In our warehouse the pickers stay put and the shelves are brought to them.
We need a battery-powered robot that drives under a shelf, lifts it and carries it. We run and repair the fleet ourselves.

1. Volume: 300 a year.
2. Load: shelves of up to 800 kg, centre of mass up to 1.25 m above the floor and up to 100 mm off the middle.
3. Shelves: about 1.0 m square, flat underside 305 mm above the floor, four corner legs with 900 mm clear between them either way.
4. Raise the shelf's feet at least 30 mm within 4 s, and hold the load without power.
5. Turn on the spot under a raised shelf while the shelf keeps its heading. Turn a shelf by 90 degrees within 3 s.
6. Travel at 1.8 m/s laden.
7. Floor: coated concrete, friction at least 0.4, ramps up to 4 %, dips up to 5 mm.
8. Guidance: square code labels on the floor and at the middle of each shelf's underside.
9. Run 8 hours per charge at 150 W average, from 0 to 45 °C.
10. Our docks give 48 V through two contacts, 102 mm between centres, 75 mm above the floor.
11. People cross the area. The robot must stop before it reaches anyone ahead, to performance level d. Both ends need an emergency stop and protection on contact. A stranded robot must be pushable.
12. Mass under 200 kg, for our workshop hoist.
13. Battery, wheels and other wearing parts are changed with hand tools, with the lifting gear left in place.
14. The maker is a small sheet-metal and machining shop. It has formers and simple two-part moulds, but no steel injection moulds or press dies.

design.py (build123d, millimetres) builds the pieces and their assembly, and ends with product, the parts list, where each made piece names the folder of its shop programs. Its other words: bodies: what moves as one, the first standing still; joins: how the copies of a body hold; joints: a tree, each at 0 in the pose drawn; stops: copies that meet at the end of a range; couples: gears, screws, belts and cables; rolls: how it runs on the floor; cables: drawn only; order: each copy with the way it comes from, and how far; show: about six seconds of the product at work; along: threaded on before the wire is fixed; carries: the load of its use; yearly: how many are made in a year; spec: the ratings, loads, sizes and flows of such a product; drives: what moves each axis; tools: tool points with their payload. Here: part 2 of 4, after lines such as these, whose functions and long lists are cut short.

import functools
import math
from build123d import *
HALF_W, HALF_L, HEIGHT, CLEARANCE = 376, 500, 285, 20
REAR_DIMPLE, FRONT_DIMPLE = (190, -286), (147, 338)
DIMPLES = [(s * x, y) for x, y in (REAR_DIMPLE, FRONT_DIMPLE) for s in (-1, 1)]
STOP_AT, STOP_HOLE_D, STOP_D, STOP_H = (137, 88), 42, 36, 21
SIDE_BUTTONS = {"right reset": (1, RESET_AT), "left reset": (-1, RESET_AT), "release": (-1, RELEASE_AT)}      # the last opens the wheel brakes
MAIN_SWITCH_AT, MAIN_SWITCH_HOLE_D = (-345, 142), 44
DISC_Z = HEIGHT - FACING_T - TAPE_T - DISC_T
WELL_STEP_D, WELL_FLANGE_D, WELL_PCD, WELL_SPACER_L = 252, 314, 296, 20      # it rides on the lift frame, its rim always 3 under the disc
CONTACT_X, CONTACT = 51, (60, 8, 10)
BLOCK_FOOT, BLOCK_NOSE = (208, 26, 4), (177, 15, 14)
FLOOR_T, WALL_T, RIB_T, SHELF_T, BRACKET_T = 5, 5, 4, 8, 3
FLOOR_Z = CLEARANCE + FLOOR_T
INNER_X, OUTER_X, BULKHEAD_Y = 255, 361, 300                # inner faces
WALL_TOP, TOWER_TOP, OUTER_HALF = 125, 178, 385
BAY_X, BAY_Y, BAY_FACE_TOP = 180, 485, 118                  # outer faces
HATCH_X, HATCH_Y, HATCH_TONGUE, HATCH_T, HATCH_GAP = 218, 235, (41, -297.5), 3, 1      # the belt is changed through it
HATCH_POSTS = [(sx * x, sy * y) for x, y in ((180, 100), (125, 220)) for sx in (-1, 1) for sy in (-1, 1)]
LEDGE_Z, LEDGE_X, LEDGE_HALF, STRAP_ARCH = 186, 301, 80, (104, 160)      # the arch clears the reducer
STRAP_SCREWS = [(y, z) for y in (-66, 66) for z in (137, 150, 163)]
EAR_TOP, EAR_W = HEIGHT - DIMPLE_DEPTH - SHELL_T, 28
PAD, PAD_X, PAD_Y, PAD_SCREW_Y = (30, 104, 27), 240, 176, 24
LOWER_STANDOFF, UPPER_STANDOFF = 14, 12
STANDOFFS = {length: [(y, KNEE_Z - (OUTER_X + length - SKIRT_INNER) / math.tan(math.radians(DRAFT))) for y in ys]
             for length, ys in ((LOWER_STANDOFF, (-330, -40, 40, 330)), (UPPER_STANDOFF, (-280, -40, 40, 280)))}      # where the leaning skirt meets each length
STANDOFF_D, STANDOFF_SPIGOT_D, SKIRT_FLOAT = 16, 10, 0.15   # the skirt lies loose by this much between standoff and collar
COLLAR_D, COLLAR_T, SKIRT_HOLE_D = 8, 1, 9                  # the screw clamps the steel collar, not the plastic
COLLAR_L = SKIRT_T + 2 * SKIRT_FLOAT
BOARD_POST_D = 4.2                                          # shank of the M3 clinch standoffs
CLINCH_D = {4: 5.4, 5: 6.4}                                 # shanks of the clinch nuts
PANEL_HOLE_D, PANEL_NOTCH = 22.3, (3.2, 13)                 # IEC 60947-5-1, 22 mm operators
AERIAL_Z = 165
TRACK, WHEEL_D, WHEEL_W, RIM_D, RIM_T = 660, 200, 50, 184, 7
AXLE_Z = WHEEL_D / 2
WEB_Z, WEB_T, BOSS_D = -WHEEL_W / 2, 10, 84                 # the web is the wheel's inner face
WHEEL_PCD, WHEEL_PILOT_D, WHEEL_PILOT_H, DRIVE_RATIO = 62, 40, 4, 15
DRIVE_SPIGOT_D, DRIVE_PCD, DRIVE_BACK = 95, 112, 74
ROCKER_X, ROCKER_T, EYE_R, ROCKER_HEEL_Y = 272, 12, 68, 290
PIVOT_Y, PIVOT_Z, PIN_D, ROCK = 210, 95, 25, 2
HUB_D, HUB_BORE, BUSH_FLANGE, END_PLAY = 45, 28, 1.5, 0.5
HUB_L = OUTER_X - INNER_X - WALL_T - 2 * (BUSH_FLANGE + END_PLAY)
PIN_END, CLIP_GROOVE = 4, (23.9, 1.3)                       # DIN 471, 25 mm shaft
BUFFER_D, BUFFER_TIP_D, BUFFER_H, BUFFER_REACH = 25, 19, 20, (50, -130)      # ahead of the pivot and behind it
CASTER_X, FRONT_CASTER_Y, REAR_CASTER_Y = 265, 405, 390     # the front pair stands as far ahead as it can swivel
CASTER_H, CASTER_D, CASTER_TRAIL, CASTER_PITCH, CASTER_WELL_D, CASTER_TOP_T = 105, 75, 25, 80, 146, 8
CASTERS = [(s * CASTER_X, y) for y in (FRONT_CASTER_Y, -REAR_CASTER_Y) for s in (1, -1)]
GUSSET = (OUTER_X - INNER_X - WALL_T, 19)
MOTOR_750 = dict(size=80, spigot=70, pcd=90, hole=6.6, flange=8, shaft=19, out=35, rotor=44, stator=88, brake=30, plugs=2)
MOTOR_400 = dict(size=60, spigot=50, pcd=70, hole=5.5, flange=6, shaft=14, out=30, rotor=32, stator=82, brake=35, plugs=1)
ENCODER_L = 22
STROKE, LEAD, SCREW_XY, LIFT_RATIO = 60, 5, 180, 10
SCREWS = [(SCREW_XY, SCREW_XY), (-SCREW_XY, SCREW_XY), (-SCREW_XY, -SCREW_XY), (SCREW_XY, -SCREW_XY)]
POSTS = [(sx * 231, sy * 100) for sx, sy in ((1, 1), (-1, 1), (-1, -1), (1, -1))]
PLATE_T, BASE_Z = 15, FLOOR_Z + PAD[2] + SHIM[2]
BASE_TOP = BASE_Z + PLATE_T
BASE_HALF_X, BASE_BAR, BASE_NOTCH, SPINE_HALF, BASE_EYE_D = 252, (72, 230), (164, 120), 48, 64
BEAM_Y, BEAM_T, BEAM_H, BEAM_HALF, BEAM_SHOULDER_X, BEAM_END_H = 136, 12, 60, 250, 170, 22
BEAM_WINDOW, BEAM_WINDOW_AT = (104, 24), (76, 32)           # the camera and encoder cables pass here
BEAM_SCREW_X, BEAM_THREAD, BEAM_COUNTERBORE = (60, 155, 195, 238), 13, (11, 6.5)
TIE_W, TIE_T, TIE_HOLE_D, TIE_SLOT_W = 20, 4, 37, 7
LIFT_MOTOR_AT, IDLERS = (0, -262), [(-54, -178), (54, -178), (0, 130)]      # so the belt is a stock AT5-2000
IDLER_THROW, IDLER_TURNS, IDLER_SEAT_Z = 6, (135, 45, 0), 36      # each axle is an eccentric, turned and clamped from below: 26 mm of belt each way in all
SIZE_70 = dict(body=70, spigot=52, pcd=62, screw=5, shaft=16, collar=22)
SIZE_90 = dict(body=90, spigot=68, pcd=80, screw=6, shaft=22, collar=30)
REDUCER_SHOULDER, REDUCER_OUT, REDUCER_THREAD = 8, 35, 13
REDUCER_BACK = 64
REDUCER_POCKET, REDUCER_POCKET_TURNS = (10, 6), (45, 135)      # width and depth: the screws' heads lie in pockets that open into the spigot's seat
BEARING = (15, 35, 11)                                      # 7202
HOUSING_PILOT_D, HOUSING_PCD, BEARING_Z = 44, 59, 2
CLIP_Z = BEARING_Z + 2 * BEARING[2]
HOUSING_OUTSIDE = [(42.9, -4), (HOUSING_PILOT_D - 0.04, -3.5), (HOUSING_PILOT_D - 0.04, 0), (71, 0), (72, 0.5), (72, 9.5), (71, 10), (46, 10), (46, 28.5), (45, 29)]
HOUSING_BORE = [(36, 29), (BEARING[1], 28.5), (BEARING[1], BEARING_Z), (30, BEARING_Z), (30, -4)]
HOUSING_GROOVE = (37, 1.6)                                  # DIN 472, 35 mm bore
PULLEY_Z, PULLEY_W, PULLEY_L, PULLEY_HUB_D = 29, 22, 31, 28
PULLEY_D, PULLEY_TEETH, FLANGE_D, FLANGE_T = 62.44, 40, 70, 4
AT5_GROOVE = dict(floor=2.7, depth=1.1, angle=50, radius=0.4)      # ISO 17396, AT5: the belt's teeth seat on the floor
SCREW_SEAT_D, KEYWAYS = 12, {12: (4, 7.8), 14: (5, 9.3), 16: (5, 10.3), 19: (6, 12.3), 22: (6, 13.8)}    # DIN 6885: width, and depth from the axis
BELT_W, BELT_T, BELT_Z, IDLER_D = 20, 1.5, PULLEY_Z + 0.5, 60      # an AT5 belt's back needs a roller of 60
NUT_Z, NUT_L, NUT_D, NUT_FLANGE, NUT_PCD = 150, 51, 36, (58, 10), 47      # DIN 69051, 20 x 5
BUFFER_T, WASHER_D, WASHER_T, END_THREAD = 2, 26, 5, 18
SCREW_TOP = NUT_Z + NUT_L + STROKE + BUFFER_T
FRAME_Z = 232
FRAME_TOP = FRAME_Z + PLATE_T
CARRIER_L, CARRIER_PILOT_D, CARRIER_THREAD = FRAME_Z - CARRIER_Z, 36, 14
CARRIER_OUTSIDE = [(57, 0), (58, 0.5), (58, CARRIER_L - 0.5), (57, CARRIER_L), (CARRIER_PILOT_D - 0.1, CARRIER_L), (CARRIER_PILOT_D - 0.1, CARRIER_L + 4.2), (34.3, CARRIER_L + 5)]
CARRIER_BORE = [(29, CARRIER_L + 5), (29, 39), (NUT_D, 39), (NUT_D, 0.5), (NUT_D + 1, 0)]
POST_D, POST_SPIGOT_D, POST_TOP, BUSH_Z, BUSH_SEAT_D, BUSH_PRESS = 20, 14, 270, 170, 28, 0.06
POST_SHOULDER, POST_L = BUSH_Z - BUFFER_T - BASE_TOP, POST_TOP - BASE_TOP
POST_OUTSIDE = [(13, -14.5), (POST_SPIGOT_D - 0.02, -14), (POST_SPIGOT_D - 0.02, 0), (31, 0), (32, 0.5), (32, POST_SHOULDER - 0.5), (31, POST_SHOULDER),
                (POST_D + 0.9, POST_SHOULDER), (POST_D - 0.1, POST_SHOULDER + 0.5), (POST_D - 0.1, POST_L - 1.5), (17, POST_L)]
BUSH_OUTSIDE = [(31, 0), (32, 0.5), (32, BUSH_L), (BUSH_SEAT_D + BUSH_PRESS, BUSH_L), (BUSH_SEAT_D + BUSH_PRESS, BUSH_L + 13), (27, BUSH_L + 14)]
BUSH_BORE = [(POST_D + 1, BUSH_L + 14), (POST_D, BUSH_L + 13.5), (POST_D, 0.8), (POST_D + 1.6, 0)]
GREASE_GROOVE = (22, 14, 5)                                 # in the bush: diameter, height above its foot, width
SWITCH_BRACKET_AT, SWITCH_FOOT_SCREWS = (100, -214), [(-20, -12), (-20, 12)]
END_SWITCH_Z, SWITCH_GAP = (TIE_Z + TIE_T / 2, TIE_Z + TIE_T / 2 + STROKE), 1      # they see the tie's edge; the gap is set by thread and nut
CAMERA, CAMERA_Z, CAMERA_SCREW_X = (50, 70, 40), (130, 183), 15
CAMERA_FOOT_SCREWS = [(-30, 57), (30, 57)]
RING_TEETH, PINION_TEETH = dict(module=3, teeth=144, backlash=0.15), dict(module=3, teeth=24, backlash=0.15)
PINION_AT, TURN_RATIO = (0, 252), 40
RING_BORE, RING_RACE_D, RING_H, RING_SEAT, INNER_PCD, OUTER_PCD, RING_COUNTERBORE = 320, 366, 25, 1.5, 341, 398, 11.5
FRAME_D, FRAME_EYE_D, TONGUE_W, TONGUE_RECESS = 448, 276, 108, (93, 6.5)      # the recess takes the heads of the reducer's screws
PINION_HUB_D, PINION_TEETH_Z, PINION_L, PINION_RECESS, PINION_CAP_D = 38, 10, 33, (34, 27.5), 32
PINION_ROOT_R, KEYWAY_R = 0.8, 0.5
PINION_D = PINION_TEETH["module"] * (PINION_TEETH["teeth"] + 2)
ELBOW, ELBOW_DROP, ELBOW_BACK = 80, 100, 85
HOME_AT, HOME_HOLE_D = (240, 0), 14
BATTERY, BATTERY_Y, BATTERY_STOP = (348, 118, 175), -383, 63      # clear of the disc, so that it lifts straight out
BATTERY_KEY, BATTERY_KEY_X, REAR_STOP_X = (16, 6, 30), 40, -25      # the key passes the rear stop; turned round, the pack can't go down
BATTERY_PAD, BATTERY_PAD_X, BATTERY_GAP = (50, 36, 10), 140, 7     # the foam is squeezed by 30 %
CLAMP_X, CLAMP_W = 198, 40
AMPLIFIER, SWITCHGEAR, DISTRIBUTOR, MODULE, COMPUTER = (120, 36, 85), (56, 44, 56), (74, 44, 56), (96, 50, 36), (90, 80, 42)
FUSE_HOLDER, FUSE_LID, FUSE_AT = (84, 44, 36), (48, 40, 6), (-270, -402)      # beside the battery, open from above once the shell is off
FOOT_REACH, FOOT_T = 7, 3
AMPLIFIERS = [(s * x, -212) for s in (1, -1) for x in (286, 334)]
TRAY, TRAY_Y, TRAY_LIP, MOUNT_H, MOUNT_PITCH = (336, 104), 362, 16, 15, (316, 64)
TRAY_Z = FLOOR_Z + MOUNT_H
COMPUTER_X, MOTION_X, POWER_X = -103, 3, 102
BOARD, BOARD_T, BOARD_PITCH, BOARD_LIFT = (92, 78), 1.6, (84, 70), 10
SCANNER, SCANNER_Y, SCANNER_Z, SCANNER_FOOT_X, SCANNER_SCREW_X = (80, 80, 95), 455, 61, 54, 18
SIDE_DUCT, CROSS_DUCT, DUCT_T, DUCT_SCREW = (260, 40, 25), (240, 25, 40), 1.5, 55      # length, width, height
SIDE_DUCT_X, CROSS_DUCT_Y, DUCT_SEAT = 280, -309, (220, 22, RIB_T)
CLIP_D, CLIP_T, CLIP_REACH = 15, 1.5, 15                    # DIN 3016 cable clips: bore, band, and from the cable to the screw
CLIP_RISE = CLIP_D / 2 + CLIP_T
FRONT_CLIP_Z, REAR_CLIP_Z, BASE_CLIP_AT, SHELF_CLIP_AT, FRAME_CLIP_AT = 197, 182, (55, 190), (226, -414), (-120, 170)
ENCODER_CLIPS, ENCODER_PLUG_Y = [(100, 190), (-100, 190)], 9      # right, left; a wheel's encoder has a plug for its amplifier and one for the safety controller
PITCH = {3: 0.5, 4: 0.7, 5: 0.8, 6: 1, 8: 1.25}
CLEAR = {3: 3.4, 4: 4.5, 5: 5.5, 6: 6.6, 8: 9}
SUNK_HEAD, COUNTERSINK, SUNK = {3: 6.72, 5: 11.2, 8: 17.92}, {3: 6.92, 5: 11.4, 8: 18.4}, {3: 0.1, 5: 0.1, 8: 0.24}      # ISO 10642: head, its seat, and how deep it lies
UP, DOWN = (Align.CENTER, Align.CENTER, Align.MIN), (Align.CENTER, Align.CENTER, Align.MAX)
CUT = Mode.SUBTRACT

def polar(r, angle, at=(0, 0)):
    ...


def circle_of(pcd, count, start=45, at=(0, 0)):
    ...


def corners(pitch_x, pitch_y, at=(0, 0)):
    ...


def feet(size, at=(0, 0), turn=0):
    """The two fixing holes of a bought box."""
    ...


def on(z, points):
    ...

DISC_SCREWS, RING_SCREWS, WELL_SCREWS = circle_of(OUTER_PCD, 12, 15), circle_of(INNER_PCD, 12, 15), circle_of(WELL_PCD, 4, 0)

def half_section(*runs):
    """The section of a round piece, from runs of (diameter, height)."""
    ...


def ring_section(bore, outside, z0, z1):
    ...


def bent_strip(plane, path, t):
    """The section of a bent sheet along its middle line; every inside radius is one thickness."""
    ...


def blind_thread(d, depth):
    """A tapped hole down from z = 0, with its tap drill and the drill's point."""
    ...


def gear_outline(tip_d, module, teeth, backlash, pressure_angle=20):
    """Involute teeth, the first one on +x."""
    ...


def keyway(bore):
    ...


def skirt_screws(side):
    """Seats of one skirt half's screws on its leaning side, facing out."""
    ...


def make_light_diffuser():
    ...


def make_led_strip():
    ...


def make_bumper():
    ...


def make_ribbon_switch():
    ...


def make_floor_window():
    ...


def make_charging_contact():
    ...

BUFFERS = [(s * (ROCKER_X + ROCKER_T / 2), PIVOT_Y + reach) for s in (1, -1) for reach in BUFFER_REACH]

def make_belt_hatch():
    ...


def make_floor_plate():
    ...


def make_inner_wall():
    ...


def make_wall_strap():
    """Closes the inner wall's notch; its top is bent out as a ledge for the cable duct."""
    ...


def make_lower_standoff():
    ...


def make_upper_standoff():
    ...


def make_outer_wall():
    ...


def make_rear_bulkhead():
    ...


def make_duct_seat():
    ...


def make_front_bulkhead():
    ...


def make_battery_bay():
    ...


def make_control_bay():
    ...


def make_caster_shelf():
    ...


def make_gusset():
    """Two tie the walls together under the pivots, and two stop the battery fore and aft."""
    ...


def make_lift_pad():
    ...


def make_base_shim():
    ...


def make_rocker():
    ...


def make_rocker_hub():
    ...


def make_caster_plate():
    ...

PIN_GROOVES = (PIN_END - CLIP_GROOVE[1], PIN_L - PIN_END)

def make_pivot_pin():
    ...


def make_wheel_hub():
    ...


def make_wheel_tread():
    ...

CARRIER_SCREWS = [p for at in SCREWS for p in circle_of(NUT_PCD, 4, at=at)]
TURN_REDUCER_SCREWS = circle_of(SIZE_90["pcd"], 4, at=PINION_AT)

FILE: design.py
def beam_outline(stock):
    """The beam from the side, its foot on the x axis; the blank has stock there."""
    half = [(BEAM_HALF, -stock), (BEAM_HALF, BEAM_END_H), (BEAM_SHOULDER_X, BEAM_H)]
    with BuildSketch() as side:
        Polygon(*half, *[(-x, y) for x, y in half[::-1]], align=None)
        fillet(side.vertices().filter_by(lambda v: v.Y > 1), 8)
        with Locations([(s * BEAM_WINDOW_AT[0], BEAM_WINDOW_AT[1]) for s in (-1, 1)]):
            SlotOverall(*BEAM_WINDOW, mode=CUT)
    return side.sketch


def make_base_beam():
    with BuildPart() as beam:
        extrude(beam_outline(0), BEAM_T / 2, both=True)
        with Locations([Location((s * x, 0, 0), (90, 0, 0)) for s in (-1, 1) for x in BEAM_SCREW_X]):
            add(blind_thread(6, BEAM_THREAD), mode=CUT)
    return beam.part


def make_nut_tie():
    """A square frame, clamped between the nuts and their carriers: under load it is in tension, and keeps the carriers upright."""
    with BuildPart() as tie:
        with BuildSketch():
            Rectangle(2 * SCREW_XY + TIE_W, 2 * SCREW_XY + TIE_W)
            Rectangle(2 * SCREW_XY - TIE_W, 2 * SCREW_XY - TIE_W, mode=CUT)
            with Locations(SCREWS):
                Circle(NUT_FLANGE[0] / 2 + 2)
        extrude(amount=TIE_T)
        fillet(tie.edges().filter_by(Axis.Z).filter_by(lambda e: min(abs(abs(v) - SCREW_XY) for v in (e.center().X, e.center().Y)) > 1), 10)
        with BuildSketch():
            with Locations(SCREWS):
                Circle(TIE_HOLE_D / 2)
                for angle in (45, 135):
                    SlotCenterToCenter(NUT_PCD, TIE_SLOT_W, rotation=angle)      # the screws' holes run into the nut's
        extrude(amount=TIE_T, mode=CUT)
    return tie.part


def make_bearing_housing():
    with BuildPart() as housing:
        revolve(half_section(HOUSING_OUTSIDE, HOUSING_BORE), Axis.Z)
        revolve(ring_section(30, HOUSING_GROOVE[0], CLIP_Z, CLIP_Z + HOUSING_GROOVE[1]), Axis.Z, mode=CUT)
        with Locations(circle_of(HOUSING_PCD, 4)):
            Hole(CLEAR[6] / 2)
    return housing.part


PULLEY_OUTSIDE = [(PULLEY_D + 1, 0), (PULLEY_D + 1, PULLEY_W), (PULLEY_HUB_D, PULLEY_W), (PULLEY_HUB_D, PULLEY_L - 0.5), (PULLEY_HUB_D - 1, PULLEY_L)]


def pulley_bar():
    """The section of the stock AT5 pulley bar."""
    floor, depth, angle, radius = AT5_GROOVE.values()
    tip_r, mouth = PULLEY_D / 2, floor / 2 + depth * math.tan(math.radians(angle / 2))
    with BuildSketch() as bar:
        Circle(tip_r)
        with PolarLocations(tip_r - depth, PULLEY_TEETH):
            Polygon((0, -floor / 2), (depth, -mouth), (depth, mouth), (0, floor / 2), align=None, mode=CUT)
        fillet(bar.vertices(), radius)
    return bar.sketch


def pulley(bore):
    with BuildPart() as wheel:
        revolve(half_section(PULLEY_OUTSIDE, [(bore + 1, PULLEY_L), (bore, PULLEY_L - 0.5), (bore, 0)]), Axis.Z)
        extrude(pulley_bar(), PULLEY_L, dir=(0, 0, 1), mode=Mode.INTERSECT)
        extrude(keyway(bore), PULLEY_L, mode=CUT)
    return wheel.part


def make_screw_pulley():
    return pulley(SCREW_SEAT_D)


def make_motor_pulley():
    return pulley(SIZE_70["shaft"])


def shaft_cap(d):
    """Draws a hub onto its shoulder, by one countersunk screw in the shaft's end."""
    with BuildPart() as cap:
        Cylinder(d / 2, FLANGE_T, align=UP)
        with Locations((0, 0, FLANGE_T)):
            CounterSinkHole(CLEAR[5] / 2, COUNTERSINK[5] / 2, counter_sink_angle=90)
    return cap.part


def make_pulley_flange():
    return shaft_cap(FLANGE_D)


def make_pinion_cap():
    return shaft_cap(PINION_CAP_D)


def make_end_washer():
    with BuildPart() as washer:
        revolve(ring_section(CLEAR[8], WASHER_D, 0, WASHER_T), Axis.Z)
    return washer.part


def make_nut_carrier():
    with BuildPart() as carrier:
        revolve(half_section(CARRIER_OUTSIDE, CARRIER_BORE), Axis.Z)
        with Locations(on(CARRIER_L, circle_of(NUT_PCD, 4)), [Location((x, y, 0), (180, 0, 0)) for x, y in circle_of(NUT_PCD, 4)]):
            add(blind_thread(6, CARRIER_THREAD), mode=CUT)
    return carrier.part


def make_guide_post():
    with BuildPart() as post:
        revolve(half_section([(0, POST_OUTSIDE[0][1])], POST_OUTSIDE, [(0, POST_L)]), Axis.Z)
        revolve(half_section([(0, POST_L), (4, POST_L), (0, POST_L - 2)]), Axis.Z, mode=CUT)      # centre for turning and grinding
        with Locations(Location((0, 0, POST_OUTSIDE[0][1]), (180, 0, 0))):
            add(blind_thread(8, END_THREAD), mode=CUT)
    return post.part


def make_guide_bush():
    with BuildPart() as bush:
        revolve(half_section(BUSH_OUTSIDE, BUSH_BORE), Axis.Z)
        d, z, width = GREASE_GROOVE
        revolve(ring_section(POST_D - 1, d, z, z + width), Axis.Z, mode=CUT)
    return bush.part


def make_lift_frame():
    with BuildPart() as frame:
        with BuildSketch():
            Circle(FRAME_D / 2)
            RectangleRounded(2 * (POSTS[0][0] + 26), 2 * (POSTS[0][1] + 26), 26)
            for angle in (45, 135):
                SlotCenterToCenter(2 * math.hypot(SCREW_XY, SCREW_XY), 76, rotation=angle)
            with Locations((0, PINION_AT[1] - 40)):
                SlotCenterToCenter(80, TONGUE_W, rotation=90)
            Circle(FRAME_EYE_D / 2, mode=CUT)
        extrude(amount=PLATE_T)
        with Locations((0, 0, PLATE_T)):
            Cylinder(RING_RACE_D / 2, RING_SEAT, align=DOWN, mode=CUT)      # pilots the slewing ring
        with Locations((*PINION_AT, PLATE_T)):
            Cylinder(TONGUE_RECESS[0] / 2, TONGUE_RECESS[1], align=DOWN, mode=CUT)
        for spots, d in ((SCREWS, CARRIER_PILOT_D), (POSTS, BUSH_SEAT_D), ([PINION_AT], SIZE_90["spigot"]), (CARRIER_SCREWS + TURN_REDUCER_SCREWS, CLEAR[6]),
                         (RING_SCREWS + [HOME_AT], 8), ([(FRAME_CLIP_AT[0] + CLIP_REACH, FRAME_CLIP_AT[1])], 5), (WELL_SCREWS, 4)):
            with Locations(spots):
                Hole(d / 2)
    return frame.part


PINION_OUTSIDE = [(PINION_HUB_D - 1, 0), (PINION_HUB_D, 0.5), (PINION_HUB_D, PINION_TEETH_Z), (PINION_D, PINION_TEETH_Z), (PINION_D, PINION_L)]
PINION_SEAT_D = SIZE_90["shaft"]
PINION_BORE = [(PINION_RECESS[0], PINION_L), PINION_RECESS, (PINION_SEAT_D, PINION_RECESS[1]), (PINION_SEAT_D, 0.5), (PINION_SEAT_D + 1, 0)]


def make_pinion():
    with BuildPart() as pinion:
        revolve(half_section(PINION_OUTSIDE, PINION_BORE), Axis.Z)
        roots = ((PINION_HUB_D, PINION_TEETH_Z), PINION_RECESS)
        fillet([e for e in pinion.edges().filter_by(GeomType.CIRCLE) if any(math.dist((2 * e.radius, e.center().Z), root) < 0.01 for root in roots)], PINION_ROOT_R)
        extrude(gear_outline(PINION_D + 0.002, **PINION_TEETH), PINION_L, dir=(0, 0, 1), mode=Mode.INTERSECT)
        width, reach = KEYWAYS[PINION_SEAT_D]
        with BuildSketch():
            RectangleRounded(reach, width, KEYWAY_R, align=(Align.MIN, Align.CENTER))
        extrude(amount=PINION_L, mode=CUT)
    return pinion.part


# ================================================================ brackets
def make_camera_bracket():
    t, back, top = BRACKET_T, CAMERA[1] / 2 + BRACKET_T / 2, CAMERA_Z[1] + CAMERA[2] / 2 - BASE_TOP
    with BuildPart() as bracket:
        extrude(bent_strip(Plane.YZ, [(68, t / 2), (back, t / 2), (back, top)], t), SPINE_HALF - 2, both=True)
        with Locations(CAMERA_FOOT_SCREWS):
            Hole(CLEAR[5] / 2, t)
        with Locations([Location((s * CAMERA_SCREW_X, back, z - BASE_TOP), (90, 0, 0)) for s in (-1, 1) for z in CAMERA_Z]):
            Hole(CLEAR[4] / 2, t)
    return bracket.part


def make_switch_bracket():
    t = BRACKET_T
    with BuildPart() as bracket:
        extrude(bent_strip(Plane.XZ, [(-30, t / 2), (t / 2, t / 2), (t / 2, END_SWITCH_Z[1] + 12 - BASE_TOP)], t), 21, both=True)
        with Locations(SWITCH_FOOT_SCREWS):
            Hole(CLEAR[5] / 2, t)
        with Locations([Location((0, 0, z - BASE_TOP), (0, 90, 0)) for z in END_SWITCH_Z]):
            Hole(8 / 2, t)
    return bracket.part


def hat(half, height, foot, t):
    return bent_strip(Plane.XZ, [(-foot, t / 2), (-half, t / 2), (-half, height - t / 2), (half, height - t / 2), (half, t / 2), (foot, t / 2)], t)


def make_scanner_bracket():
    height = SCANNER_Z - FLOOR_Z
    with BuildPart() as bracket:
        extrude(hat(36, height, SCANNER_FOOT_X + 8, BRACKET_T), 22, both=True)
        with Locations([(s * x, 0) for s in (-1, 1) for x in (SCANNER_FOOT_X, SCANNER_SCREW_X)]):
            Hole(CLEAR[4] / 2)
    return bracket.part


def make_battery_clamp():
    height = FLOOR_Z + BATTERY[2] + BATTERY_GAP + BRACKET_T - CASTER_H - SHELF_T
    with BuildPart() as clamp:
        extrude(hat(BAY_X, height, CLAMP_X + 11, BRACKET_T), CLAMP_W / 2, both=True)
        with Locations((-CLAMP_X, 0), (CLAMP_X, 0)):
            Hole(CLEAR[6] / 2)
    return clamp.part


def make_battery_pad():
    with BuildPart() as pad:
        Box(*BATTERY_PAD)      # drawn at its free thickness
    return pad.part


BOARD_POSTS = [p for x in (MOTION_X, POWER_X) for p in corners(*BOARD_PITCH, (x, 0))]


def make_electronics_tray():
    t, half = BRACKET_T, (TRAY[1] - BRACKET_T) / 2
    with BuildPart() as tray:
        extrude(bent_strip(Plane.YZ, [(-half, TRAY_LIP), (-half, t / 2), (half, t / 2), (half, TRAY_LIP)], t), TRAY[0] / 2, both=True)
        for spots, d in ((corners(*MOUNT_PITCH), CLEAR[4]), (feet(COMPUTER, (COMPUTER_X, 0)), CLINCH_D[4]), (BOARD_POSTS, BOARD_POST_D)):
            with Locations(spots):
                Hole(d / 2)
    return tray.part


def bare_board():
    with BuildPart() as board:
        with BuildSketch():
            RectangleRounded(*BOARD, 2)
        extrude(amount=BOARD_T)
        with Locations(corners(*BOARD_PITCH)):
            Hole(3.2 / 2)
    return board.part


def make_motion_board():
    return bare_board()


def make_power_board():
    return bare_board()


# ================================================================ bought fasteners and bearings
def headed_screw(d, length, head, key, top):
    with BuildPart() as screw:
        revolve(half_section([(0, -length), (d - 1, -length), (d, 0.5 - length)], head, [(0, top)]), Axis.Z)
        with BuildSketch(Plane.XY.offset(top)):
            RegularPolygon(key / 2, 6, major_radius=False)
        extrude(amount=-0.4 * d, mode=CUT)
    return screw.part


@functools.cache
def cap_screw(d, length):      # ISO 4762
    across, key = {3: (5.5, 2.5), 4: (7, 3), 5: (8.5, 4), 6: (10, 5), 8: (13, 6)}[d]
    return headed_screw(d, length, [(d, 0), (across, 0), (across, 0.9 * d), (0.9 * across, d)], key, d)


@functools.cache
def button_screw(d, length):      # ISO 7380
    across, key = {5: (9.5, 3), 8: (14, 5)}[d]
    return headed_screw(d, length, [(d, 0), (across, 0), (across, 0.08 * d), (0.9 * across, 0.22 * d), (0.8 * d, 0.55 * d)], key, 0.55 * d)


@functools.cache
def sunk_screw(d, length):      # ISO 10642
    return headed_screw(d, length, [(d, (d - SUNK_HEAD[d]) / 2), (SUNK_HEAD[d], 0)], {3: 2, 5: 3, 8: 5}[d], 0)


@functools.cache
def sleeve(*profile):
    with BuildPart() as part:
        revolve(half_section(profile), Axis.Z)
    return part.part


def ring(bore, outside, height):
    return sleeve((bore, 0), (outside, 0), (outside, height), (bore, height))


def nut(d, flats, height):
    with BuildPart() as part:
        with BuildSketch():
            RegularPolygon(flats / 2, 6, major_radius=False)
            Circle(d / 2, mode=CUT)
        extrude(amount=height)
    return part.part


def clinch_nut(d):
    across = {4: 7.9, 5: 8.7}[d]
    return sleeve((d, -0.9), (CLINCH_D[d], -0.9), (CLINCH_D[d], 0), (across, 0), (across, 2), (d, 2))


def make_locknut():      # GUK M15 x 1
    with BuildPart() as part:
        add(sleeve((15, 0), (21, 0), (24, 2), (24, 7), (21, 8), (15, 8)))
        with PolarLocations(12, 4):
            Box(3, 4, 20, mode=CUT)
    return part.part


def hexagon_spacer(d, flats, length):
    """Tapped at z = 0, with a stud on top."""
    with BuildPart() as spacer:
        with BuildSketch():
            RegularPolygon(flats / 2, 6, major_radius=False)
        extrude(amount=length)
        Cylinder(d / 2, length + 2 * d, align=UP)
        Cylinder(d / 2, 7, align=UP, mode=CUT)
    return spacer.part


def make_hatch_spacer():
    return hexagon_spacer(3, 5.5, BASE_Z - CLEARANCE - HATCH_T)


def make_well_spacer():
    return hexagon_spacer(4, 7, WELL_SPACER_L)


def circlip(bore, outside, t):
    with BuildPart() as clip:
        add(ring(bore, outside, t))
        Box(outside, 3, 3 * t, align=(Align.MIN, Align.CENTER, Align.CENTER), mode=CUT)
    return clip.part


def make_pulley_key():
    return shaft_key(SCREW_SEAT_D, 0, 25)


# ================================================================ bought drive units
def clipped_square(size, clip):
    with BuildSketch() as square:
        Rectangle(size, size)
        chamfer(square.vertices(), clip)
    return square.sketch


def motor_stator(size, spigot, pcd, hole, flange, shaft, rotor, stator, **_):
    with BuildPart() as case:
        extrude(clipped_square(size, size / 20), -flange)
        extrude(clipped_square(size, 0.32 * size), -stator)
        Cylinder(spigot / 2 - 0.02, 3, align=UP)
        with Locations((0, size / 2, 14 - stator)):
            Box(22, 20, 20)      # socket for the phases and the brake
        revolve(half_section([(0, 3), (shaft + 0.1, 3), (shaft + 0.1, -15), (rotor + 1, -15), (rotor + 1, 12 - stator), (12.1, 12 - stator), (12.1, -stator), (0, -stator)]), Axis.Z, mode=CUT)
        with Locations(circle_of(pcd, 4)):
            Hole(hole / 2)
    return case.part


def shaft_key(shaft, z, length):
    """The DIN 6885 key that comes in a motor's or reducer's shaft."""
    width, reach = KEYWAYS[shaft]
    with BuildPart() as key:
        with BuildSketch(Plane.YZ.offset(reach - 0.3)):
            with Locations((0, z)):
                SlotOverall(length, width - 0.02, rotation=90)
        extrude(amount=-width)
    return key.part


def motor_rotor(shaft, out, rotor, stator, **_):
    with BuildPart() as part:
        revolve(half_section([(0, out), (shaft - 1, out), (shaft, out - 0.5), (shaft, -15.1), (rotor, -15.1), (rotor, 12.1 - stator), (12, 12.1 - stator), (12, 1 - stator), (0, 1 - stator)]), Axis.Z)
        add(shaft_key(shaft, out - 12, 20))
    return part.part


def motor_brake(size, brake, **_):
    with BuildPart() as part:
        extrude(clipped_square(size - 1, 0.31 * size), -brake)
    return part.part


def motor_encoder(size, plugs, **_):
    with BuildPart() as part:
        Cylinder(size / 2 - 3, ENCODER_L, align=DOWN)
        chamfer(part.edges().sort_by(Axis.Z)[0], 3)
        with Locations((0, size / 2, -ENCODER_L / 2)):
            Box(2 * ENCODER_PLUG_Y * plugs, 20, 14)      # sockets
    return part.part


def motor_adapter(size, spigot, pcd, hole, **_):
    """The reducer's square plate that takes the motor, from z = 0 up."""
    with BuildPart() as plate:
        extrude(clipped_square(size, size / 20), 12)
        Cylinder(spigot / 2, 3.5, align=UP, mode=CUT)
        with Locations(circle_of(pcd, 4)):
            Hole(math.floor(hole) / 2)
    return plate.part


def make_wheel_reducer():
    with BuildPart() as case:
        revolve(half_section([(0, 28), (DRIVE_SPIGOT_D - 3, 28), (DRIVE_SPIGOT_D - 0.05, 26.5), (DRIVE_SPIGOT_D - 0.05, 0), (130, 0), (130, -10), (90, -10), (90, -40),
                              (74, -40), (74, 12 - DRIVE_BACK), (0, 12 - DRIVE_BACK)]), Axis.Z)
        with Locations((0, 0, -DRIVE_BACK)):
            add(motor_adapter(**MOTOR_750))
        revolve(half_section([(0, 28), (80.1, 28), (80.1, 22), (86, 22), (86, 2), (60.1, 2), (60.1, -20.1), (32.1, -20.1), (32.1, -66), (26, -66), (26, -DRIVE_BACK), (0, -DRIVE_BACK)]), Axis.Z, mode=CUT)
        with Locations(circle_of(DRIVE_PCD, 6, 0)):
            Hole(8 / 2)
    return case.part


DRIVE_FACE = TRACK / 2 + WEB_Z - ROCKER_X


def make_wheel_reducer_output():
    nose = DRIVE_FACE + WHEEL_PILOT_H
    with BuildPart() as output:
        revolve(half_section([(0, nose), (WHEEL_PILOT_D - 1.5, nose), (WHEEL_PILOT_D - 0.04, nose - 0.7), (WHEEL_PILOT_D - 0.04, DRIVE_FACE),
                              (80, DRIVE_FACE), (80, 21.9), (85.9, 21.9), (85.9, 2.1), (60, 2.1), (60, -20), (0, -20)]), Axis.Z)
        with Locations(on(DRIVE_FACE, circle_of(WHEEL_PCD, 6, 0))):
            Hole(8 / 2, 14)
    return output.part


def sun_shaft(shaft, out, length, outside):
    """A reducer's input: the keyed hub for the motor's shaft and the sun gear, from the motor's face at z = 0."""
    with BuildPart() as hub:
        add(sleeve((shaft, 8.1), (outside, 8.1), (outside, length), (0, length), (0, out + 1), (shaft, out + 1)))
        extrude(keyway(shaft), out + 1, mode=CUT)
    return hub.part


def reducer_head(length, room_end, body, spigot, pcd, screw, collar, **_):
    with BuildPart() as head:
        revolve(half_section([(collar + 0.1, 3), (spigot - 1, 3), (spigot - 0.03, 2.5), (spigot - 0.03, 0), (body, 0), (body, -length),
                              (26.1, -length), (26.1, room_end), (spigot - 3.9, room_end), (spigot - 3.9, -4), (collar + 0.1, -4)]), Axis.Z)
        with Locations(circle_of(pcd, 4)):
            Hole(screw / 2, REDUCER_THREAD)
    return head.part


def make_lift_reducer():
    with BuildPart() as case:
        with Locations((0, 0, -REDUCER_BACK)):
            add(motor_adapter(**MOTOR_400))
        add(reducer_head(REDUCER_BACK - 12, -22, **SIZE_70))
        with Locations((0, 0, -REDUCER_BACK)):
            Cylinder(10, 12, align=UP, mode=CUT)
        with Locations((0, 0, 8 - REDUCER_BACK)):
            Cylinder(26.1 / 2, 4, align=UP, mode=CUT)
    return case.part


ELBOW_MOTOR = Plane((-ELBOW_BACK, 0, -ELBOW_DROP), x_dir=(0, -1, 0), z_dir=(1, 0, 0)).location


def make_turn_reducer():
    with BuildPart() as case:
        with Locations((0, 0, -ELBOW_DROP)):
            Box(ELBOW, ELBOW, ELBOW)
        with Locations(ELBOW_MOTOR):
            add(motor_adapter(**MOTOR_400))
            add(sleeve((0, 12), (54, 12), (54, ELBOW_BACK - ELBOW / 2), (0, ELBOW_BACK - ELBOW / 2)))
            add(sleeve((0, 0), (20, 0), (20, 8), (26.1, 8), (26.1, ELBOW_BACK + 10.1), (0, ELBOW_BACK + 10.1)), mode=CUT)
        add(reducer_head(ELBOW_DROP - ELBOW / 2, -50, **SIZE_90))
        with Locations((0, 0, -50)):
            Cylinder(26.1 / 2, ELBOW_DROP - 50, align=DOWN, mode=CUT)
    return case.part


def reducer_output(room_end, tail, spigot, shaft, collar, **_):
    """The keyed shaft with its planet carrier."""
    with BuildPart() as output:
        revolve(half_section([(0, REDUCER_OUT), (shaft - 1, REDUCER_OUT), (shaft - 0.02, REDUCER_OUT - 0.5), (shaft - 0.02, REDUCER_SHOULDER), (collar, REDUCER_SHOULDER),
                              (collar, -4.1), (spigot - 4, -4.1), (spigot - 4, room_end + 0.1), (25, room_end + 0.1), (25, tail), (0, tail)]), Axis.Z)
        add(shaft_key(shaft, 21, 22))
        with Locations((0, 0, REDUCER_OUT)):
            Hole(5 / 2, 16)
    return output.part


def make_ball_screw():
    seat, shoulder = PULLEY_Z + PULLEY_L, BASE_TOP + CLIP_Z
    with BuildPart() as screw:
        revolve(half_section([(0, PULLEY_Z + 0.5), (11, PULLEY_Z + 0.5), (SCREW_SEAT_D - 0.02, PULLEY_Z + 1), (SCREW_SEAT_D - 0.02, seat), (BEARING[0], seat), (BEARING[0], shoulder),
                              (20, shoulder), (20, SCREW_TOP), (0, SCREW_TOP)]), Axis.Z)
        with BuildSketch(Plane.YZ.offset(SCREW_SEAT_D / 2 - 2.5)):
            with Locations((0, PULLEY_Z + PULLEY_L / 2)):
                SlotOverall(25.02, 4, rotation=90)
        extrude(amount=4, mode=CUT)
        with Locations(Location((0, 0, PULLEY_Z + 0.5), (180, 0, 0))):
            Hole(5 / 2, 16)
        with Locations((0, 0, SCREW_TOP)):
            Hole(8 / 2, END_THREAD)
    return screw.part


def make_ball_nut():
    with BuildPart() as part:
        with BuildSketch():
            Circle(NUT_FLANGE[0] / 2)
            Rectangle(NUT_FLANGE[0], 44, mode=Mode.INTERSECT)
        extrude(amount=NUT_FLANGE[1])
        Cylinder(NUT_D / 2 - 0.02, NUT_L, align=UP)
        Hole(20.1 / 2)
        with Locations(circle_of(NUT_PCD, 4) + circle_of(NUT_PCD, 2, 0)):
            Hole(CLEAR[6] / 2)
    return part.part


BELT_WHEELS = [(SCREWS[2], 1), (IDLERS[0], -1), (LIFT_MOTOR_AT, 1), (IDLERS[1], -1), (SCREWS[3], 1), (SCREWS[0], 1), (IDLERS[2], -1), (SCREWS[1], 1)]


def belt_line(depth):
    """The belt's line at a depth from its toothed side: round the pulleys, and over the idlers with its back."""
    wheels = [(at, PULLEY_D / 2 + 0.02 + depth if way > 0 else depth - IDLER_D / 2 - BELT_T - 0.04) for at, way in BELT_WHEELS]
    runs = []
    for (a, ra), (b, rb) in zip(wheels, wheels[1:] + wheels[:1]):
        out = math.degrees(math.atan2(b[1] - a[1], b[0] - a[0]) - math.acos((ra - rb) / math.dist(a, b)))
        runs.append((out, polar(ra, out, a), polar(rb, out, b)))
    edges = []
    for (at, r), (arrive, _, start), (leave, end, far) in zip(wheels, runs[-1:] + runs[:-1], runs):
        wrap = (leave - arrive) % 360 if r > 0 else -((arrive - leave) % 360)
        edges += [Edge.make_three_point_arc(start, polar(r, arrive + wrap / 2, at), end), Edge.make_line(end, far)]
    return Wire(edges)


def make_lift_belt():      # its back alone; its teeth lie in the pulleys' grooves
    with BuildPart() as belt:
        extrude(Face(belt_line(BELT_T), [belt_line(0)]), BELT_W, dir=(0, 0, 1))
    return belt.part


def make_idler_stud():
    """The idler's eccentric axle: a sunk screw on one side of the roller's axis, a socket for the key on the other."""
    with BuildPart() as stud:
        revolve(half_section([(0, 28), (30, 28), (30, 33), (44, 33), (44, 46), (30, 46), (30, BASE_Z), (0, BASE_Z)]), Axis.Z)
        with Locations(Location((IDLER_THROW, 0, 28), (180, 0, 0))):
            CounterBoreHole(CLEAR[8] / 2, 7, IDLER_SEAT_Z - 28)
        with BuildSketch(Plane.XY.offset(28)):
            with Locations((-8, 0)):
                RegularPolygon(6 / 2, 6, major_radius=False)
        extrude(amount=8, mode=CUT)
    return stud.part


def make_slewing_inner_ring():
    with BuildPart() as part:
        race = RING_RACE_D - 0.1
        revolve(half_section([(RING_BORE, 0), (race - 0.8, 0), (race, 0.4), (race, 9), (race + 11, 14.5), (race, 20), (race, RING_H), (RING_BORE, RING_H)]), Axis.Z)
        with Locations(on(RING_H, RING_SCREWS)):
            CounterBoreHole(CLEAR[8] / 2, 7, RING_COUNTERBORE)
    return part.part


def make_slewing_outer_ring():
    with BuildPart() as part:
        extrude(gear_outline(RING_TEETH["module"] * (RING_TEETH["teeth"] + 2), **RING_TEETH), RING_H, dir=(0, 0, 1))
        groove, race = FRAME_TOP - RING_SEAT + 14.5 - (DISC_Z - RING_H), RING_RACE_D + 0.1
        revolve(half_section([(0, 0), (race, 0), (race, groove - 5.5), (race + 11, groove), (race, groove + 5.5), (race, RING_H), (0, RING_H)]), Axis.Z, mode=CUT)
        with Locations(on(RING_H, DISC_SCREWS)):
            Hole(8 / 2, 16)
    return part.part


def make_caster_top():
    with BuildPart() as top:
        with BuildSketch():
            RectangleRounded(CASTER_PITCH + 20, CASTER_PITCH + 20, 8)
        extrude(amount=-CASTER_TOP_T)
        Cylinder(35, 13, align=DOWN)
        revolve(half_section([(0, -13), (40.1, -13), (40.1, -9), (50.1, -9), (50.1, -3), (0, -3)]), Axis.Z, mode=CUT)
        with Locations(corners(CASTER_PITCH, CASTER_PITCH)):
            Hole(CLEAR[8] / 2)
    return top.part


def make_caster_fork():
    axle = (-CASTER_TRAIL, CASTER_D / 2 - CASTER_H)
    with BuildPart() as fork:
        revolve(half_section([(0, -3.1), (50, -3.1), (50, -8.9), (40, -8.9), (40, -13.1), (72, -13.1), (72, -21), (0, -21)]), Axis.Z)
        with BuildSketch(Plane.YZ):
            Polygon((-34, -20), (axle[0] - 15, axle[1] + 5), (axle[0] + 12, axle[1] - 10), (30, -20), align=None)
            with Locations(axle):
                Circle(16.5)
                Circle(6.05, mode=CUT)
        extrude(amount=8.8, both=True)
    return fork.part


def make_caster_wheels():
    half = [(12, 9), (CASTER_D - 4, 9), (CASTER_D, 11), (CASTER_D, 29), (CASTER_D - 4, 31), (56, 31), (52, 27), (20, 27), (20, 31), (0, 31)]
    return sleeve(*half, *[(d, -z) for d, z in half[::-1]])


# ================================================================ bought electrics
SOCKET_H, TERMINAL_R = 8, 9

def box_unit(size, sockets, fins=0):
    """A cased unit on two feet, with a row of keyed sockets or terminals on top."""
    length, width, height = size
    with BuildPart() as unit:
        Box(*size, align=UP)
        fillet(unit.edges().filter_by(Axis.Z), 3)
        with BuildSketch():
            RectangleRounded(length + 4 * FOOT_REACH, 18, 4)
        extrude(amount=FOOT_T)
        with Locations(feet(size)):
            Hole(CLEAR[4] / 2)
        with Locations(on(height, sockets)):
            Box(14, 14, SOCKET_H, align=UP)
        with Locations([(0, s * width / 2, 14 + 10 * k) for s in (-1, 1) for k in range(fins)] or [(0, 0, -10)]):
            Box(length - 16, 8, 5, mode=CUT)
    return unit.part


AMPLIFIER_SOCKETS = {name: (51 - 17 * k, 0) for k, name in enumerate(("motor", "encoder", "safety in", "bus in", "safety out", "bus out", "supply"))}
GEAR_SOCKETS = [(-18, -11), (18, -11), (0, 12), (-18, 12)]       # two poles, coil with mirror contact, tap
FUSE_SOCKETS = {"main in": (34, -11), "main out": (-34, -11), "charge in": (34, 11), "charge out": (-34, 11)}
ISOLATOR_SOCKETS = {"main in": (12, -16), "main out": (-12, -16), "charge in": (12, -38), "charge out": (-12, -38)}
BUS_SOCKETS = dict(zip(("plus", "left", "chopper", "lift", "minus", "turn", "right", "converter"), [(x, y) for y in (-11, 11) for x in (-27, -9, 9, 27)]))
SAFETY_SOCKETS = dict(zip(("left encoder", "right encoder", "scanner", "field", "amplifiers", "charge relay", "contactor", "rear stop", "rear bumper",
                           "drive supply", "motion board", "supply", "charge request", "front stop", "release", "left reset", "front bumper", "right reset"),
                          [(18 * k, y) for y in (-13, 13) for k in range(-4, 5)]))
CONVERTER_SOCKETS = {"battery": (-36, -15), "dock": (-36, 0), "minus": (-36, 15), "board": (36, 13), "drives": (18, 13)}
CHOPPER_SOCKET, SCANNER_PLUGS = (-30, 0), (-22, -6, 10)           # the scanner's: Ethernet, safety outputs, choice of field
COMPUTER_SOCKETS = [(x, y) for y in (-26, 26) for x in (-33, -11, 11, 33)]
BATTERY_SOCKETS = [(x, 42) for x in (-130, -45, -90, 90, 130)]   # plus, data, charge plus, minus, charge minus


def make_fuse_holder():
    with BuildPart() as holder:
        add(box_unit(FUSE_HOLDER, FUSE_SOCKETS.values()))
        with Locations((0, 0, FUSE_HOLDER[2])):
            Box(*FUSE_LID, align=UP)      # it snaps off; no lead crosses it
    return holder.part


def make_battery():
    with BuildPart() as pack:
        Box(*BATTERY, align=UP)
        fillet(pack.edges().filter_by(Axis.Z), 6)
        with Locations(on(BATTERY[2], BATTERY_SOCKETS)):
            Cylinder(TERMINAL_R, SOCKET_H, align=UP)
        with Locations([(s * 95, -38, BATTERY[2]) for s in (-1, 1)]):
            Box(90, 24, 20, mode=CUT)      # grips
        with Locations((BATTERY_KEY_X, -(BATTERY[1] + BATTERY_KEY[1]) / 2)):
            Box(*BATTERY_KEY, align=UP)
    return pack.part


def make_camera():
    with BuildPart() as camera:
        Box(*CAMERA)
        with Locations((0, 0, CAMERA[2] / 2)):
            Cylinder(22, 6, align=UP)      # ring light
            Cylinder(10, 12, align=UP)
        with Locations((0, -CAMERA[1] / 2, 0)):
            Box(16, 2 * SOCKET_H, 14)
        with Locations([Location((s * CAMERA_SCREW_X, CAMERA[1] / 2, 0), (-90, 0, 0)) for s in (-1, 1)]):
            Hole(4 / 2, 8)
    return camera.part


def make_laser_scanner():
    with BuildPart() as scanner:
        Box(*SCANNER[:2], 50, align=UP)
        fillet(scanner.edges().filter_by(Axis.Z), 10)
        with Locations((0, 0, 50)):
            Cone(32, 27, SCANNER[2] - 50, align=UP)      # its window
        with Locations([(SCANNER[0] / 2, y, 35) for y in SCANNER_PLUGS]):
            Box(2 * SOCKET_H, 14, 14)
        with Locations([Location((s * SCANNER_SCREW_X, 0, 0), (180, 0, 0)) for s in (-1, 1)]):
            Hole(4 / 2, 8)
    return scanner.part


def operator(*head):
    """A 22 mm panel operator, its barrel behind the panel's face at z = 0."""
    return sleeve((0, -16), (22, -16), (22, 0), *head)


def make_main_switch_knob():
    with BuildPart() as knob:
        add(operator((38, 0), (38, 1), (0, 1)))
        with BuildSketch():
            SlotOverall(34, 7)
        extrude(amount=7)      # the grip; the skirt slides on over it
        Box(PANEL_NOTCH[0] - 0.2, PANEL_NOTCH[1] - 0.2, 3, align=(Align.CENTER, Align.MIN, Align.MAX))
    return knob.part


def make_contact_unit():
    with BuildPart() as unit:
        Cylinder(15, 14, align=DOWN)
        with Locations((0, 0, -14)):
            Box(30, 38, 22, align=DOWN)
        Hole(22 / 2, 13.5)
    return unit.part


def make_isolator():
    with BuildPart() as unit:
        Box(46, 46, 52, align=DOWN)
        with Locations([(x, 23, z) for x, z in ISOLATOR_SOCKETS.values()]):
            Box(14, 2 * SOCKET_H, 14)
        Hole(22 / 2, 13.5)
    return unit.part


def make_speaker():
    with BuildPart() as speaker:
        with BuildSketch():
            RectangleRounded(50, 50, 5)
        extrude(amount=-6)
        with Locations((0, 0, -6)):
            Cone(12, 20, 16, align=DOWN)
        with Locations((20, 20), (-20, -20)):
            Hole(4 / 2)
    return speaker.part


def make_aerial():
    with BuildPart() as aerial:
        revolve(half_section([(0, -12), (6, -12), (6, 0), (12, 0), (12, 34), (0, 34)]), Axis.Z)
        with Locations(Location((0, 0, 27), (-90, 0, 0))):
            Cone(5, 3.5, 85, align=UP)
    return aerial.part


def duct(length, width, height):
    """A slotted wiring duct along x; the fingers hold the cables in."""
    with BuildPart() as trough:
        Box(length, width, height, align=UP)
        with Locations((0, 0, DUCT_T)):
            Box(length, width - 2 * DUCT_T, height - 2 * DUCT_T, align=UP, mode=CUT)
            Box(length, width - 8, height, align=UP, mode=CUT)
        with Locations((0, 0, 10)):
            with GridLocations(20, 1, round(length / 20) - 1, 1):
                Box(7, width, height, align=UP, mode=CUT)
        with Locations((-DUCT_SCREW, 0), (DUCT_SCREW, 0)):
            Hole(CLEAR[5] / 2)
    return trough.part


def make_cable_clip():
    """It stands on z = 0; the cables run along y, and its screw lies toward +x."""
    with BuildPart() as clip:
        with BuildSketch(Plane.XZ):
            Rectangle(CLIP_REACH + 6, CLIP_T, align=(Align.MIN, Align.MIN))
            with Locations((0, CLIP_RISE)):
                Circle(CLIP_RISE)
                Circle(CLIP_D / 2, mode=CUT)
        extrude(amount=6, both=True)
        with Locations((CLIP_REACH, 0, CLIP_T)):
            Hole(CLEAR[5] / 2, CLIP_T)
    return clip.part


def thread(d, start, end, male=False, pitch=None):
    return {"male": male, "d": d, "pitch": pitch or PITCH[d], "from": list(start), "to": list(end)}


def threads(d, spots, z0, z1):
    return [thread(d, (x, y, z0), (x, y, z1)) for x, y in spots]


# ================================================================ where things stand
SIDES = (1, -1)      # right, left
FLIP = Rot(180, 0, 0)
HALF_TURN = Rot(0, 0, 180)
ENDS = (Location(), HALF_TURN)      # rear, front


def across(x):
    """For a plate that is drawn in y and z, from x to the right."""
    return Plane.YZ.offset(x).location


def outward(side, x, y, z):
    """z points out of that side, y up."""
    return Plane((side * x, y, z), x_dir=(0, side, 0), z_dir=(side, 0, 0)).location


def rear_face(x, z, out=0):
    """z points out of the battery bay's face, y up."""
    return Plane((x, -BAY_Y - out, z), x_dir=(1, 0, 0), z_dir=(0, -1, 0)).location


def spread(frames, spots, z, flip=False):
    return [frame * Pos(x, y, z) * (FLIP if flip else Location()) for frame in frames for x, y in spots]


def stood(spots, z, flip=False):
    return spread([Location()], spots, z, flip)


AXLES = [outward(s, ROCKER_X, 0, AXLE_Z) for s in SIDES]
WHEELS = [outward(s, TRACK / 2, 0, AXLE_Z) for s in SIDES]
WHEEL_MOTORS = [axle * Pos(0, 0, -DRIVE_BACK) for axle in AXLES]
LIFT_REDUCER = Pos(*LIFT_MOTOR_AT, BASE_TOP) * FLIP
LIFT_MOTOR = LIFT_REDUCER * Pos(0, 0, -REDUCER_BACK) * Rot(0, 0, -90)
TURN_REDUCER = Pos(*PINION_AT, FRAME_Z)
TURN_SHAFT = TURN_REDUCER * Rot(0, 0, 180 / PINION_TEETH["teeth"])
TURN_MOTOR = TURN_REDUCER * ELBOW_MOTOR * Rot(0, 0, 180)
HUB_X = INNER_X + WALL_T + END_PLAY + BUSH_FLANGE
PIN_X = INNER_X - END_PLAY - PIN_END
STANDOFF_PLACES = {length: [outward(s, OUTER_X, y, z) for s in SIDES for y, z in spots] for length, spots in STANDOFFS.items()}
SKIRT_SCREWS = [end * seat for end in ENDS for s in SIDES for seat in skirt_screws(s)]
MAIN_SWITCH = outward(-1, OUTER_X + WALL_T, *MAIN_SWITCH_AT)
AERIALS = [Plane((s * FRONT_DIMPLE[0], BULKHEAD_Y + RIB_T, AERIAL_Z), x_dir=(-1, 0, 0), z_dir=(0, 1, 0)).location for s in SIDES]
END_SWITCHES = [Pos(SWITCH_BRACKET_AT[0], -SCREW_XY - TIE_W / 2 - SWITCH_GAP, z) * Rot(-90, 0, 0) for z in END_SWITCH_Z]
TRAY_TOP = TRAY_Z + BRACKET_T
BOARD_Z = TRAY_Z + BOARD_LIFT
AMPLIFIER_PLACES = [Pos(x, y, FLOOR_Z) * Rot(0, 0, 90) for x, y in AMPLIFIERS]
IDLER_PLACES = [Pos(*at) * Rot(0, 0, turn) for at, turn in zip(IDLERS, IDLER_TURNS)]
BUTTONS = {name: (end * rear_face(*STOP_AT), RIB_T) for name, end in zip(("rear stop", "front stop"), ENDS)}      # each with its panel's thickness
BUTTONS |= {name: (outward(side, OUTER_X + WALL_T, *at), WALL_T) for name, (side, at) in SIDE_BUTTONS.items()}
SHELF_TOP, DUCT_SEAT_TOP = CASTER_H + SHELF_T, WALL_TOP + DUCT_SEAT[2]
DUCTS = [Pos(s * SIDE_DUCT_X, 0, LEDGE_Z) * Rot(0, 0, 90) for s in SIDES] + [Pos(0, CROSS_DUCT_Y, DUCT_SEAT_TOP)]      # right, left, across
CLIPS = [Plane((FRONT_DIMPLE[0], BULKHEAD_Y + RIB_T, FRONT_CLIP_Z), x_dir=(0, 0, 1), z_dir=(0, 1, 0)).location, Pos(*BASE_CLIP_AT, BASE_TOP),
         Plane((REAR_DIMPLE[0], -BULKHEAD_Y, REAR_CLIP_Z), x_dir=(0, 0, 1), z_dir=(0, 1, 0)).location, Pos(*SHELF_CLIP_AT, SHELF_TOP),
         Pos(*FRAME_CLIP_AT, FRAME_Z) * FLIP, *stood(ENCODER_CLIPS, BASE_TOP)]      # front, base, rear, shelf, frame, right and left encoder


def copies(name, first, last=None):
    return [f"{name}-{k}" for k in range(first, (last or first) + 1)]


def share(name, index, each):
    """The copies of a piece that belong to the index-th of several like stations."""
    return copies(name, index * each + 1, (index + 1) * each)


if __name__ == "__main__":
    inner_wall, outer_wall, strap, shelf, gusset, pad = make_inner_wall(), make_outer_wall(), make_wall_strap(), make_caster_shelf(), make_gusset(), make_lift_pad()
    rocker, hub, caster_plate, pin, wheel_hub, tread = make_rocker(), make_rocker_hub(), make_caster_plate(), make_pivot_pin(), make_wheel_hub(), make_wheel_tread()
    reducer, output, caster_top, fork, caster_wheels = make_wheel_reducer(), make_wheel_reducer_output(), make_caster_top(), make_caster_fork(), make_caster_wheels()
    stator, rotor, brake, encoder = (part(**MOTOR_750) for part in (motor_stator, motor_rotor, motor_brake, motor_encoder))
    housing, screw_pulley, flange, washer, carrier = make_bearing_housing(), make_screw_pulley(), make_pulley_flange(), make_end_washer(), make_nut_carrier()
    post, bush, ball_screw, ball_nut, key = make_guide_post(), make_guide_bush(), make_ball_screw(), make_ball_nut(), make_pulley_key()
    diffuser, led_strip, bumper, ribbon, contact = make_light_diffuser(), make_led_strip(), make_bumper(), make_ribbon_switch(), make_charging_contact()
    camera, contact_unit, aerial, locknut, spacer, battery_pad = make_camera(), make_contact_unit(), make_aerial(), make_locknut(), make_hatch_spacer(), make_battery_pad()
    lower_standoff, upper_standoff, shim, idler_stud = make_lower_standoff(), make_upper_standoff(), make_base_shim(), make_idler_stud()
    small_stator, small_rotor, small_brake, small_encoder = (part(**MOTOR_400) for part in (motor_stator, motor_rotor, motor_brake, motor_encoder))
    amplifier, side_duct, clip = box_unit(AMPLIFIER, AMPLIFIER_SOCKETS.values(), fins=6), duct(*SIDE_DUCT), make_cable_clip()
    collar = sleeve((5.3, -COLLAR_L), (COLLAR_D, -COLLAR_L), (COLLAR_D, 0), (STANDOFF_D, 0), (STANDOFF_D, COLLAR_T), (5.3, COLLAR_T))
    push_button, beam, well_spacer = operator((27, 0), (27, 5), (21, 5), (21, 6), (0, 6)), make_base_beam(), make_well_spacer()      # the skirt slides on over the buttons
    pivot_bush = sleeve((PIN_D + 0.04, -BUSH_FLANGE), (35, -BUSH_FLANGE), (35, 0), (HUB_BORE, 0), (HUB_BORE, 20), (PIN_D + 0.04, 20))
    pin_clip, bearing_clip = circlip(CLIP_GROOVE[0], 32, 1.2), circlip(28.5, HOUSING_GROOVE[0], 1.5)
    buffer = sleeve((0, -FLOOR_T), (6, -FLOOR_T), (6, 0), (BUFFER_D, 0), (BUFFER_D, BUFFER_H - 3), (BUFFER_TIP_D, BUFFER_H), (0, BUFFER_H))
    mount = sleeve((0, -FLOOR_T), (4, -FLOOR_T), (4, 0), (15, 0), (15, MOUNT_H), (4, MOUNT_H), (4, MOUNT_H - 7), (0, MOUNT_H - 7))
    idler = sleeve((30.1, 27.5), (IDLER_D + 7, 27.5), (IDLER_D + 7, 29), (IDLER_D, 29), (IDLER_D, 50), (IDLER_D + 7, 50), (IDLER_D + 7, 51.5), (30.1, 51.5),
                   (30.1, 46.1), (44.1, 46.1), (44.1, 32.9), (30.1, 32.9))
    proximity = sleeve((0, 0), (8, 0), (8, -45), (5, -50), (0, -50))
    mushroom = operator((30, 0), (30, 6), (20, 6), (20, 10), (STOP_D, 10), (STOP_D, STOP_H - 4), (STOP_D - 5, STOP_H - 1), (16, STOP_H), (14, STOP_H - 0.5), (0, STOP_H - 0.5))
    bearings = [p for at in SCREWS for k in (0, 1) for p in stood([at], BASE_TOP + BEARING_Z + k * BEARING[2])]
    hubs = [outward(s, HUB_X, PIVOT_Y, PIVOT_Z) for s in SIDES]
    pins = [outward(s, PIN_X, PIVOT_Y, PIVOT_Z) for s in SIDES]
    reducer_screw_z, cap_z, lug_out = PLATE_T - REDUCER_POCKET[1], FRAME_Z + REDUCER_SHOULDER + PINION_RECESS[1], BLOCK_NOSE[2] - CONTACT[2]
    assembly = Compound(children=[
        Pos(0, 0, CLEARANCE) * make_floor_plate(),  # Floor plate-1
        *[across(x) * inner_wall for x in (INNER_X, -INNER_X - WALL_T)],  # Inner wall
        *[across(x) * outer_wall for x in (OUTER_X, -OUTER_X - WALL_T)],  # Outer wall
        Pos(0, -BULKHEAD_Y - RIB_T) * make_rear_bulkhead(),  # Rear bulkhead-1
        Pos(0, BULKHEAD_Y) * make_front_bulkhead(),  # Front bulkhead-1
        Location() * make_battery_bay(),  # Battery bay-1
        HALF_TURN * make_control_bay(),  # Control bay-1
        *[place * shelf for place in (Pos(CASTER_X, -REAR_CASTER_Y, CASTER_H), Pos(-CASTER_X, -REAR_CASTER_Y, CASTER_H + SHELF_T) * Rot(0, 180, 0))],  # Caster shelf
        *[Pos(x, y, FLOOR_Z) * Rot(90, 0, 0) * gusset for x, y in [(s * (OUTER_X - GUSSET[0] / 2), PIVOT_Y) for s in SIDES] + [(0, BATTERY_Y + BATTERY_STOP), (REAR_STOP_X, BATTERY_Y - BATTERY_STOP)]],  # Gusset
        Pos(0, CROSS_DUCT_Y, WALL_TOP) * make_duct_seat(),  # Duct seat-1
        *[place * pad for place in stood(corners(2 * PAD_X, 2 * PAD_Y), FLOOR_Z)],  # Lift pad
        *[place * lower_standoff for place in STANDOFF_PLACES[LOWER_STANDOFF]],  # Lower standoff
        *[place * upper_standoff for place in STANDOFF_PLACES[UPPER_STANDOFF]],  # Upper standoff
        *[place * clinch_nut(5) for place in stood(DIMPLES, EAR_TOP - RIB_T, True)],  # Shell nut
        *[end * strap for end in ENDS],  # Wall strap
        *[outward(s, INNER_X - RIB_T, y, z) * FLIP * cap_screw(6, 10) for s in SIDES for y, z in STRAP_SCREWS],  # Strap screw
        *[place * buffer for place in stood(BUFFERS, FLOOR_Z)],  # Rocker buffer
        *[place * spacer for place in stood(HATCH_POSTS, CLEARANCE + HATCH_T)],  # Hatch spacer
        Pos(0, 0, CLEARANCE) * make_belt_hatch(),  # Belt hatch-1
        *[place * sunk_screw(3, 8) for place in stood(HATCH_POSTS, CLEARANCE + SUNK[3], True)],  # Hatch screw
        Pos(0, 0, CLEARANCE + HATCH_T) * make_floor_window(),  # Floor window-1
        # rockers, wheel drives and casters
        *[across(x) * rocker for x in (ROCKER_X, -ROCKER_X - ROCKER_T)],  # Rocker
        *[place * hub for place in hubs],  # Rocker hub
        *[place * caster_plate for place in stood(CASTERS[:2], CASTER_H)],  # Caster plate
        *[place * end * pivot_bush for place in hubs for end in (Location(), Pos(0, 0, HUB_L) * FLIP)],  # Pivot bush
        *[place * pin for place in pins],  # Pivot pin
        *[place * Pos(0, 0, z + 0.05) * pin_clip for place in pins for z in PIN_GROOVES],  # Pin circlip
        *[place * reducer for place in AXLES],  # Wheel reducer
        *[place * output for place in AXLES],  # Wheel reducer output
        *[place * sun_shaft(19, 35, DRIVE_BACK - 20.2, 32) for place in WHEEL_MOTORS],  # Wheel reducer input
        *[place * cap_screw(8, 20) for place in spread(AXLES, circle_of(DRIVE_PCD, 6, 0), ROCKER_T)],  # Wheel reducer screw
        *[place * stator for place in WHEEL_MOTORS],  # Wheel motor
        *[place * rotor for place in WHEEL_MOTORS],  # Wheel motor rotor
        *[place * Pos(0, 0, -MOTOR_750["stator"]) * brake for place in WHEEL_MOTORS],  # Wheel motor brake
        *[place * Pos(0, 0, -MOTOR_750["stator"] - MOTOR_750["brake"]) * encoder for place in WHEEL_MOTORS],  # Wheel motor encoder
        *[place * cap_screw(6, 20) for place in spread(WHEEL_MOTORS, circle_of(MOTOR_750["pcd"], 4), -MOTOR_750["flange"], True)],  # Wheel motor screw
        *[place * wheel_hub for place in WHEELS],  # Wheel hub
        *[place * tread for place in WHEELS],  # Wheel tread
        *[place * cap_screw(8, 20) for place in spread(WHEELS, circle_of(WHEEL_PCD, 6, 0), WEB_Z + WEB_T)],  # Wheel screw
        *[place * caster_top for place in stood(CASTERS, CASTER_H)],  # Caster top
        *[place * fork for place in stood(CASTERS, CASTER_H)],  # Caster fork
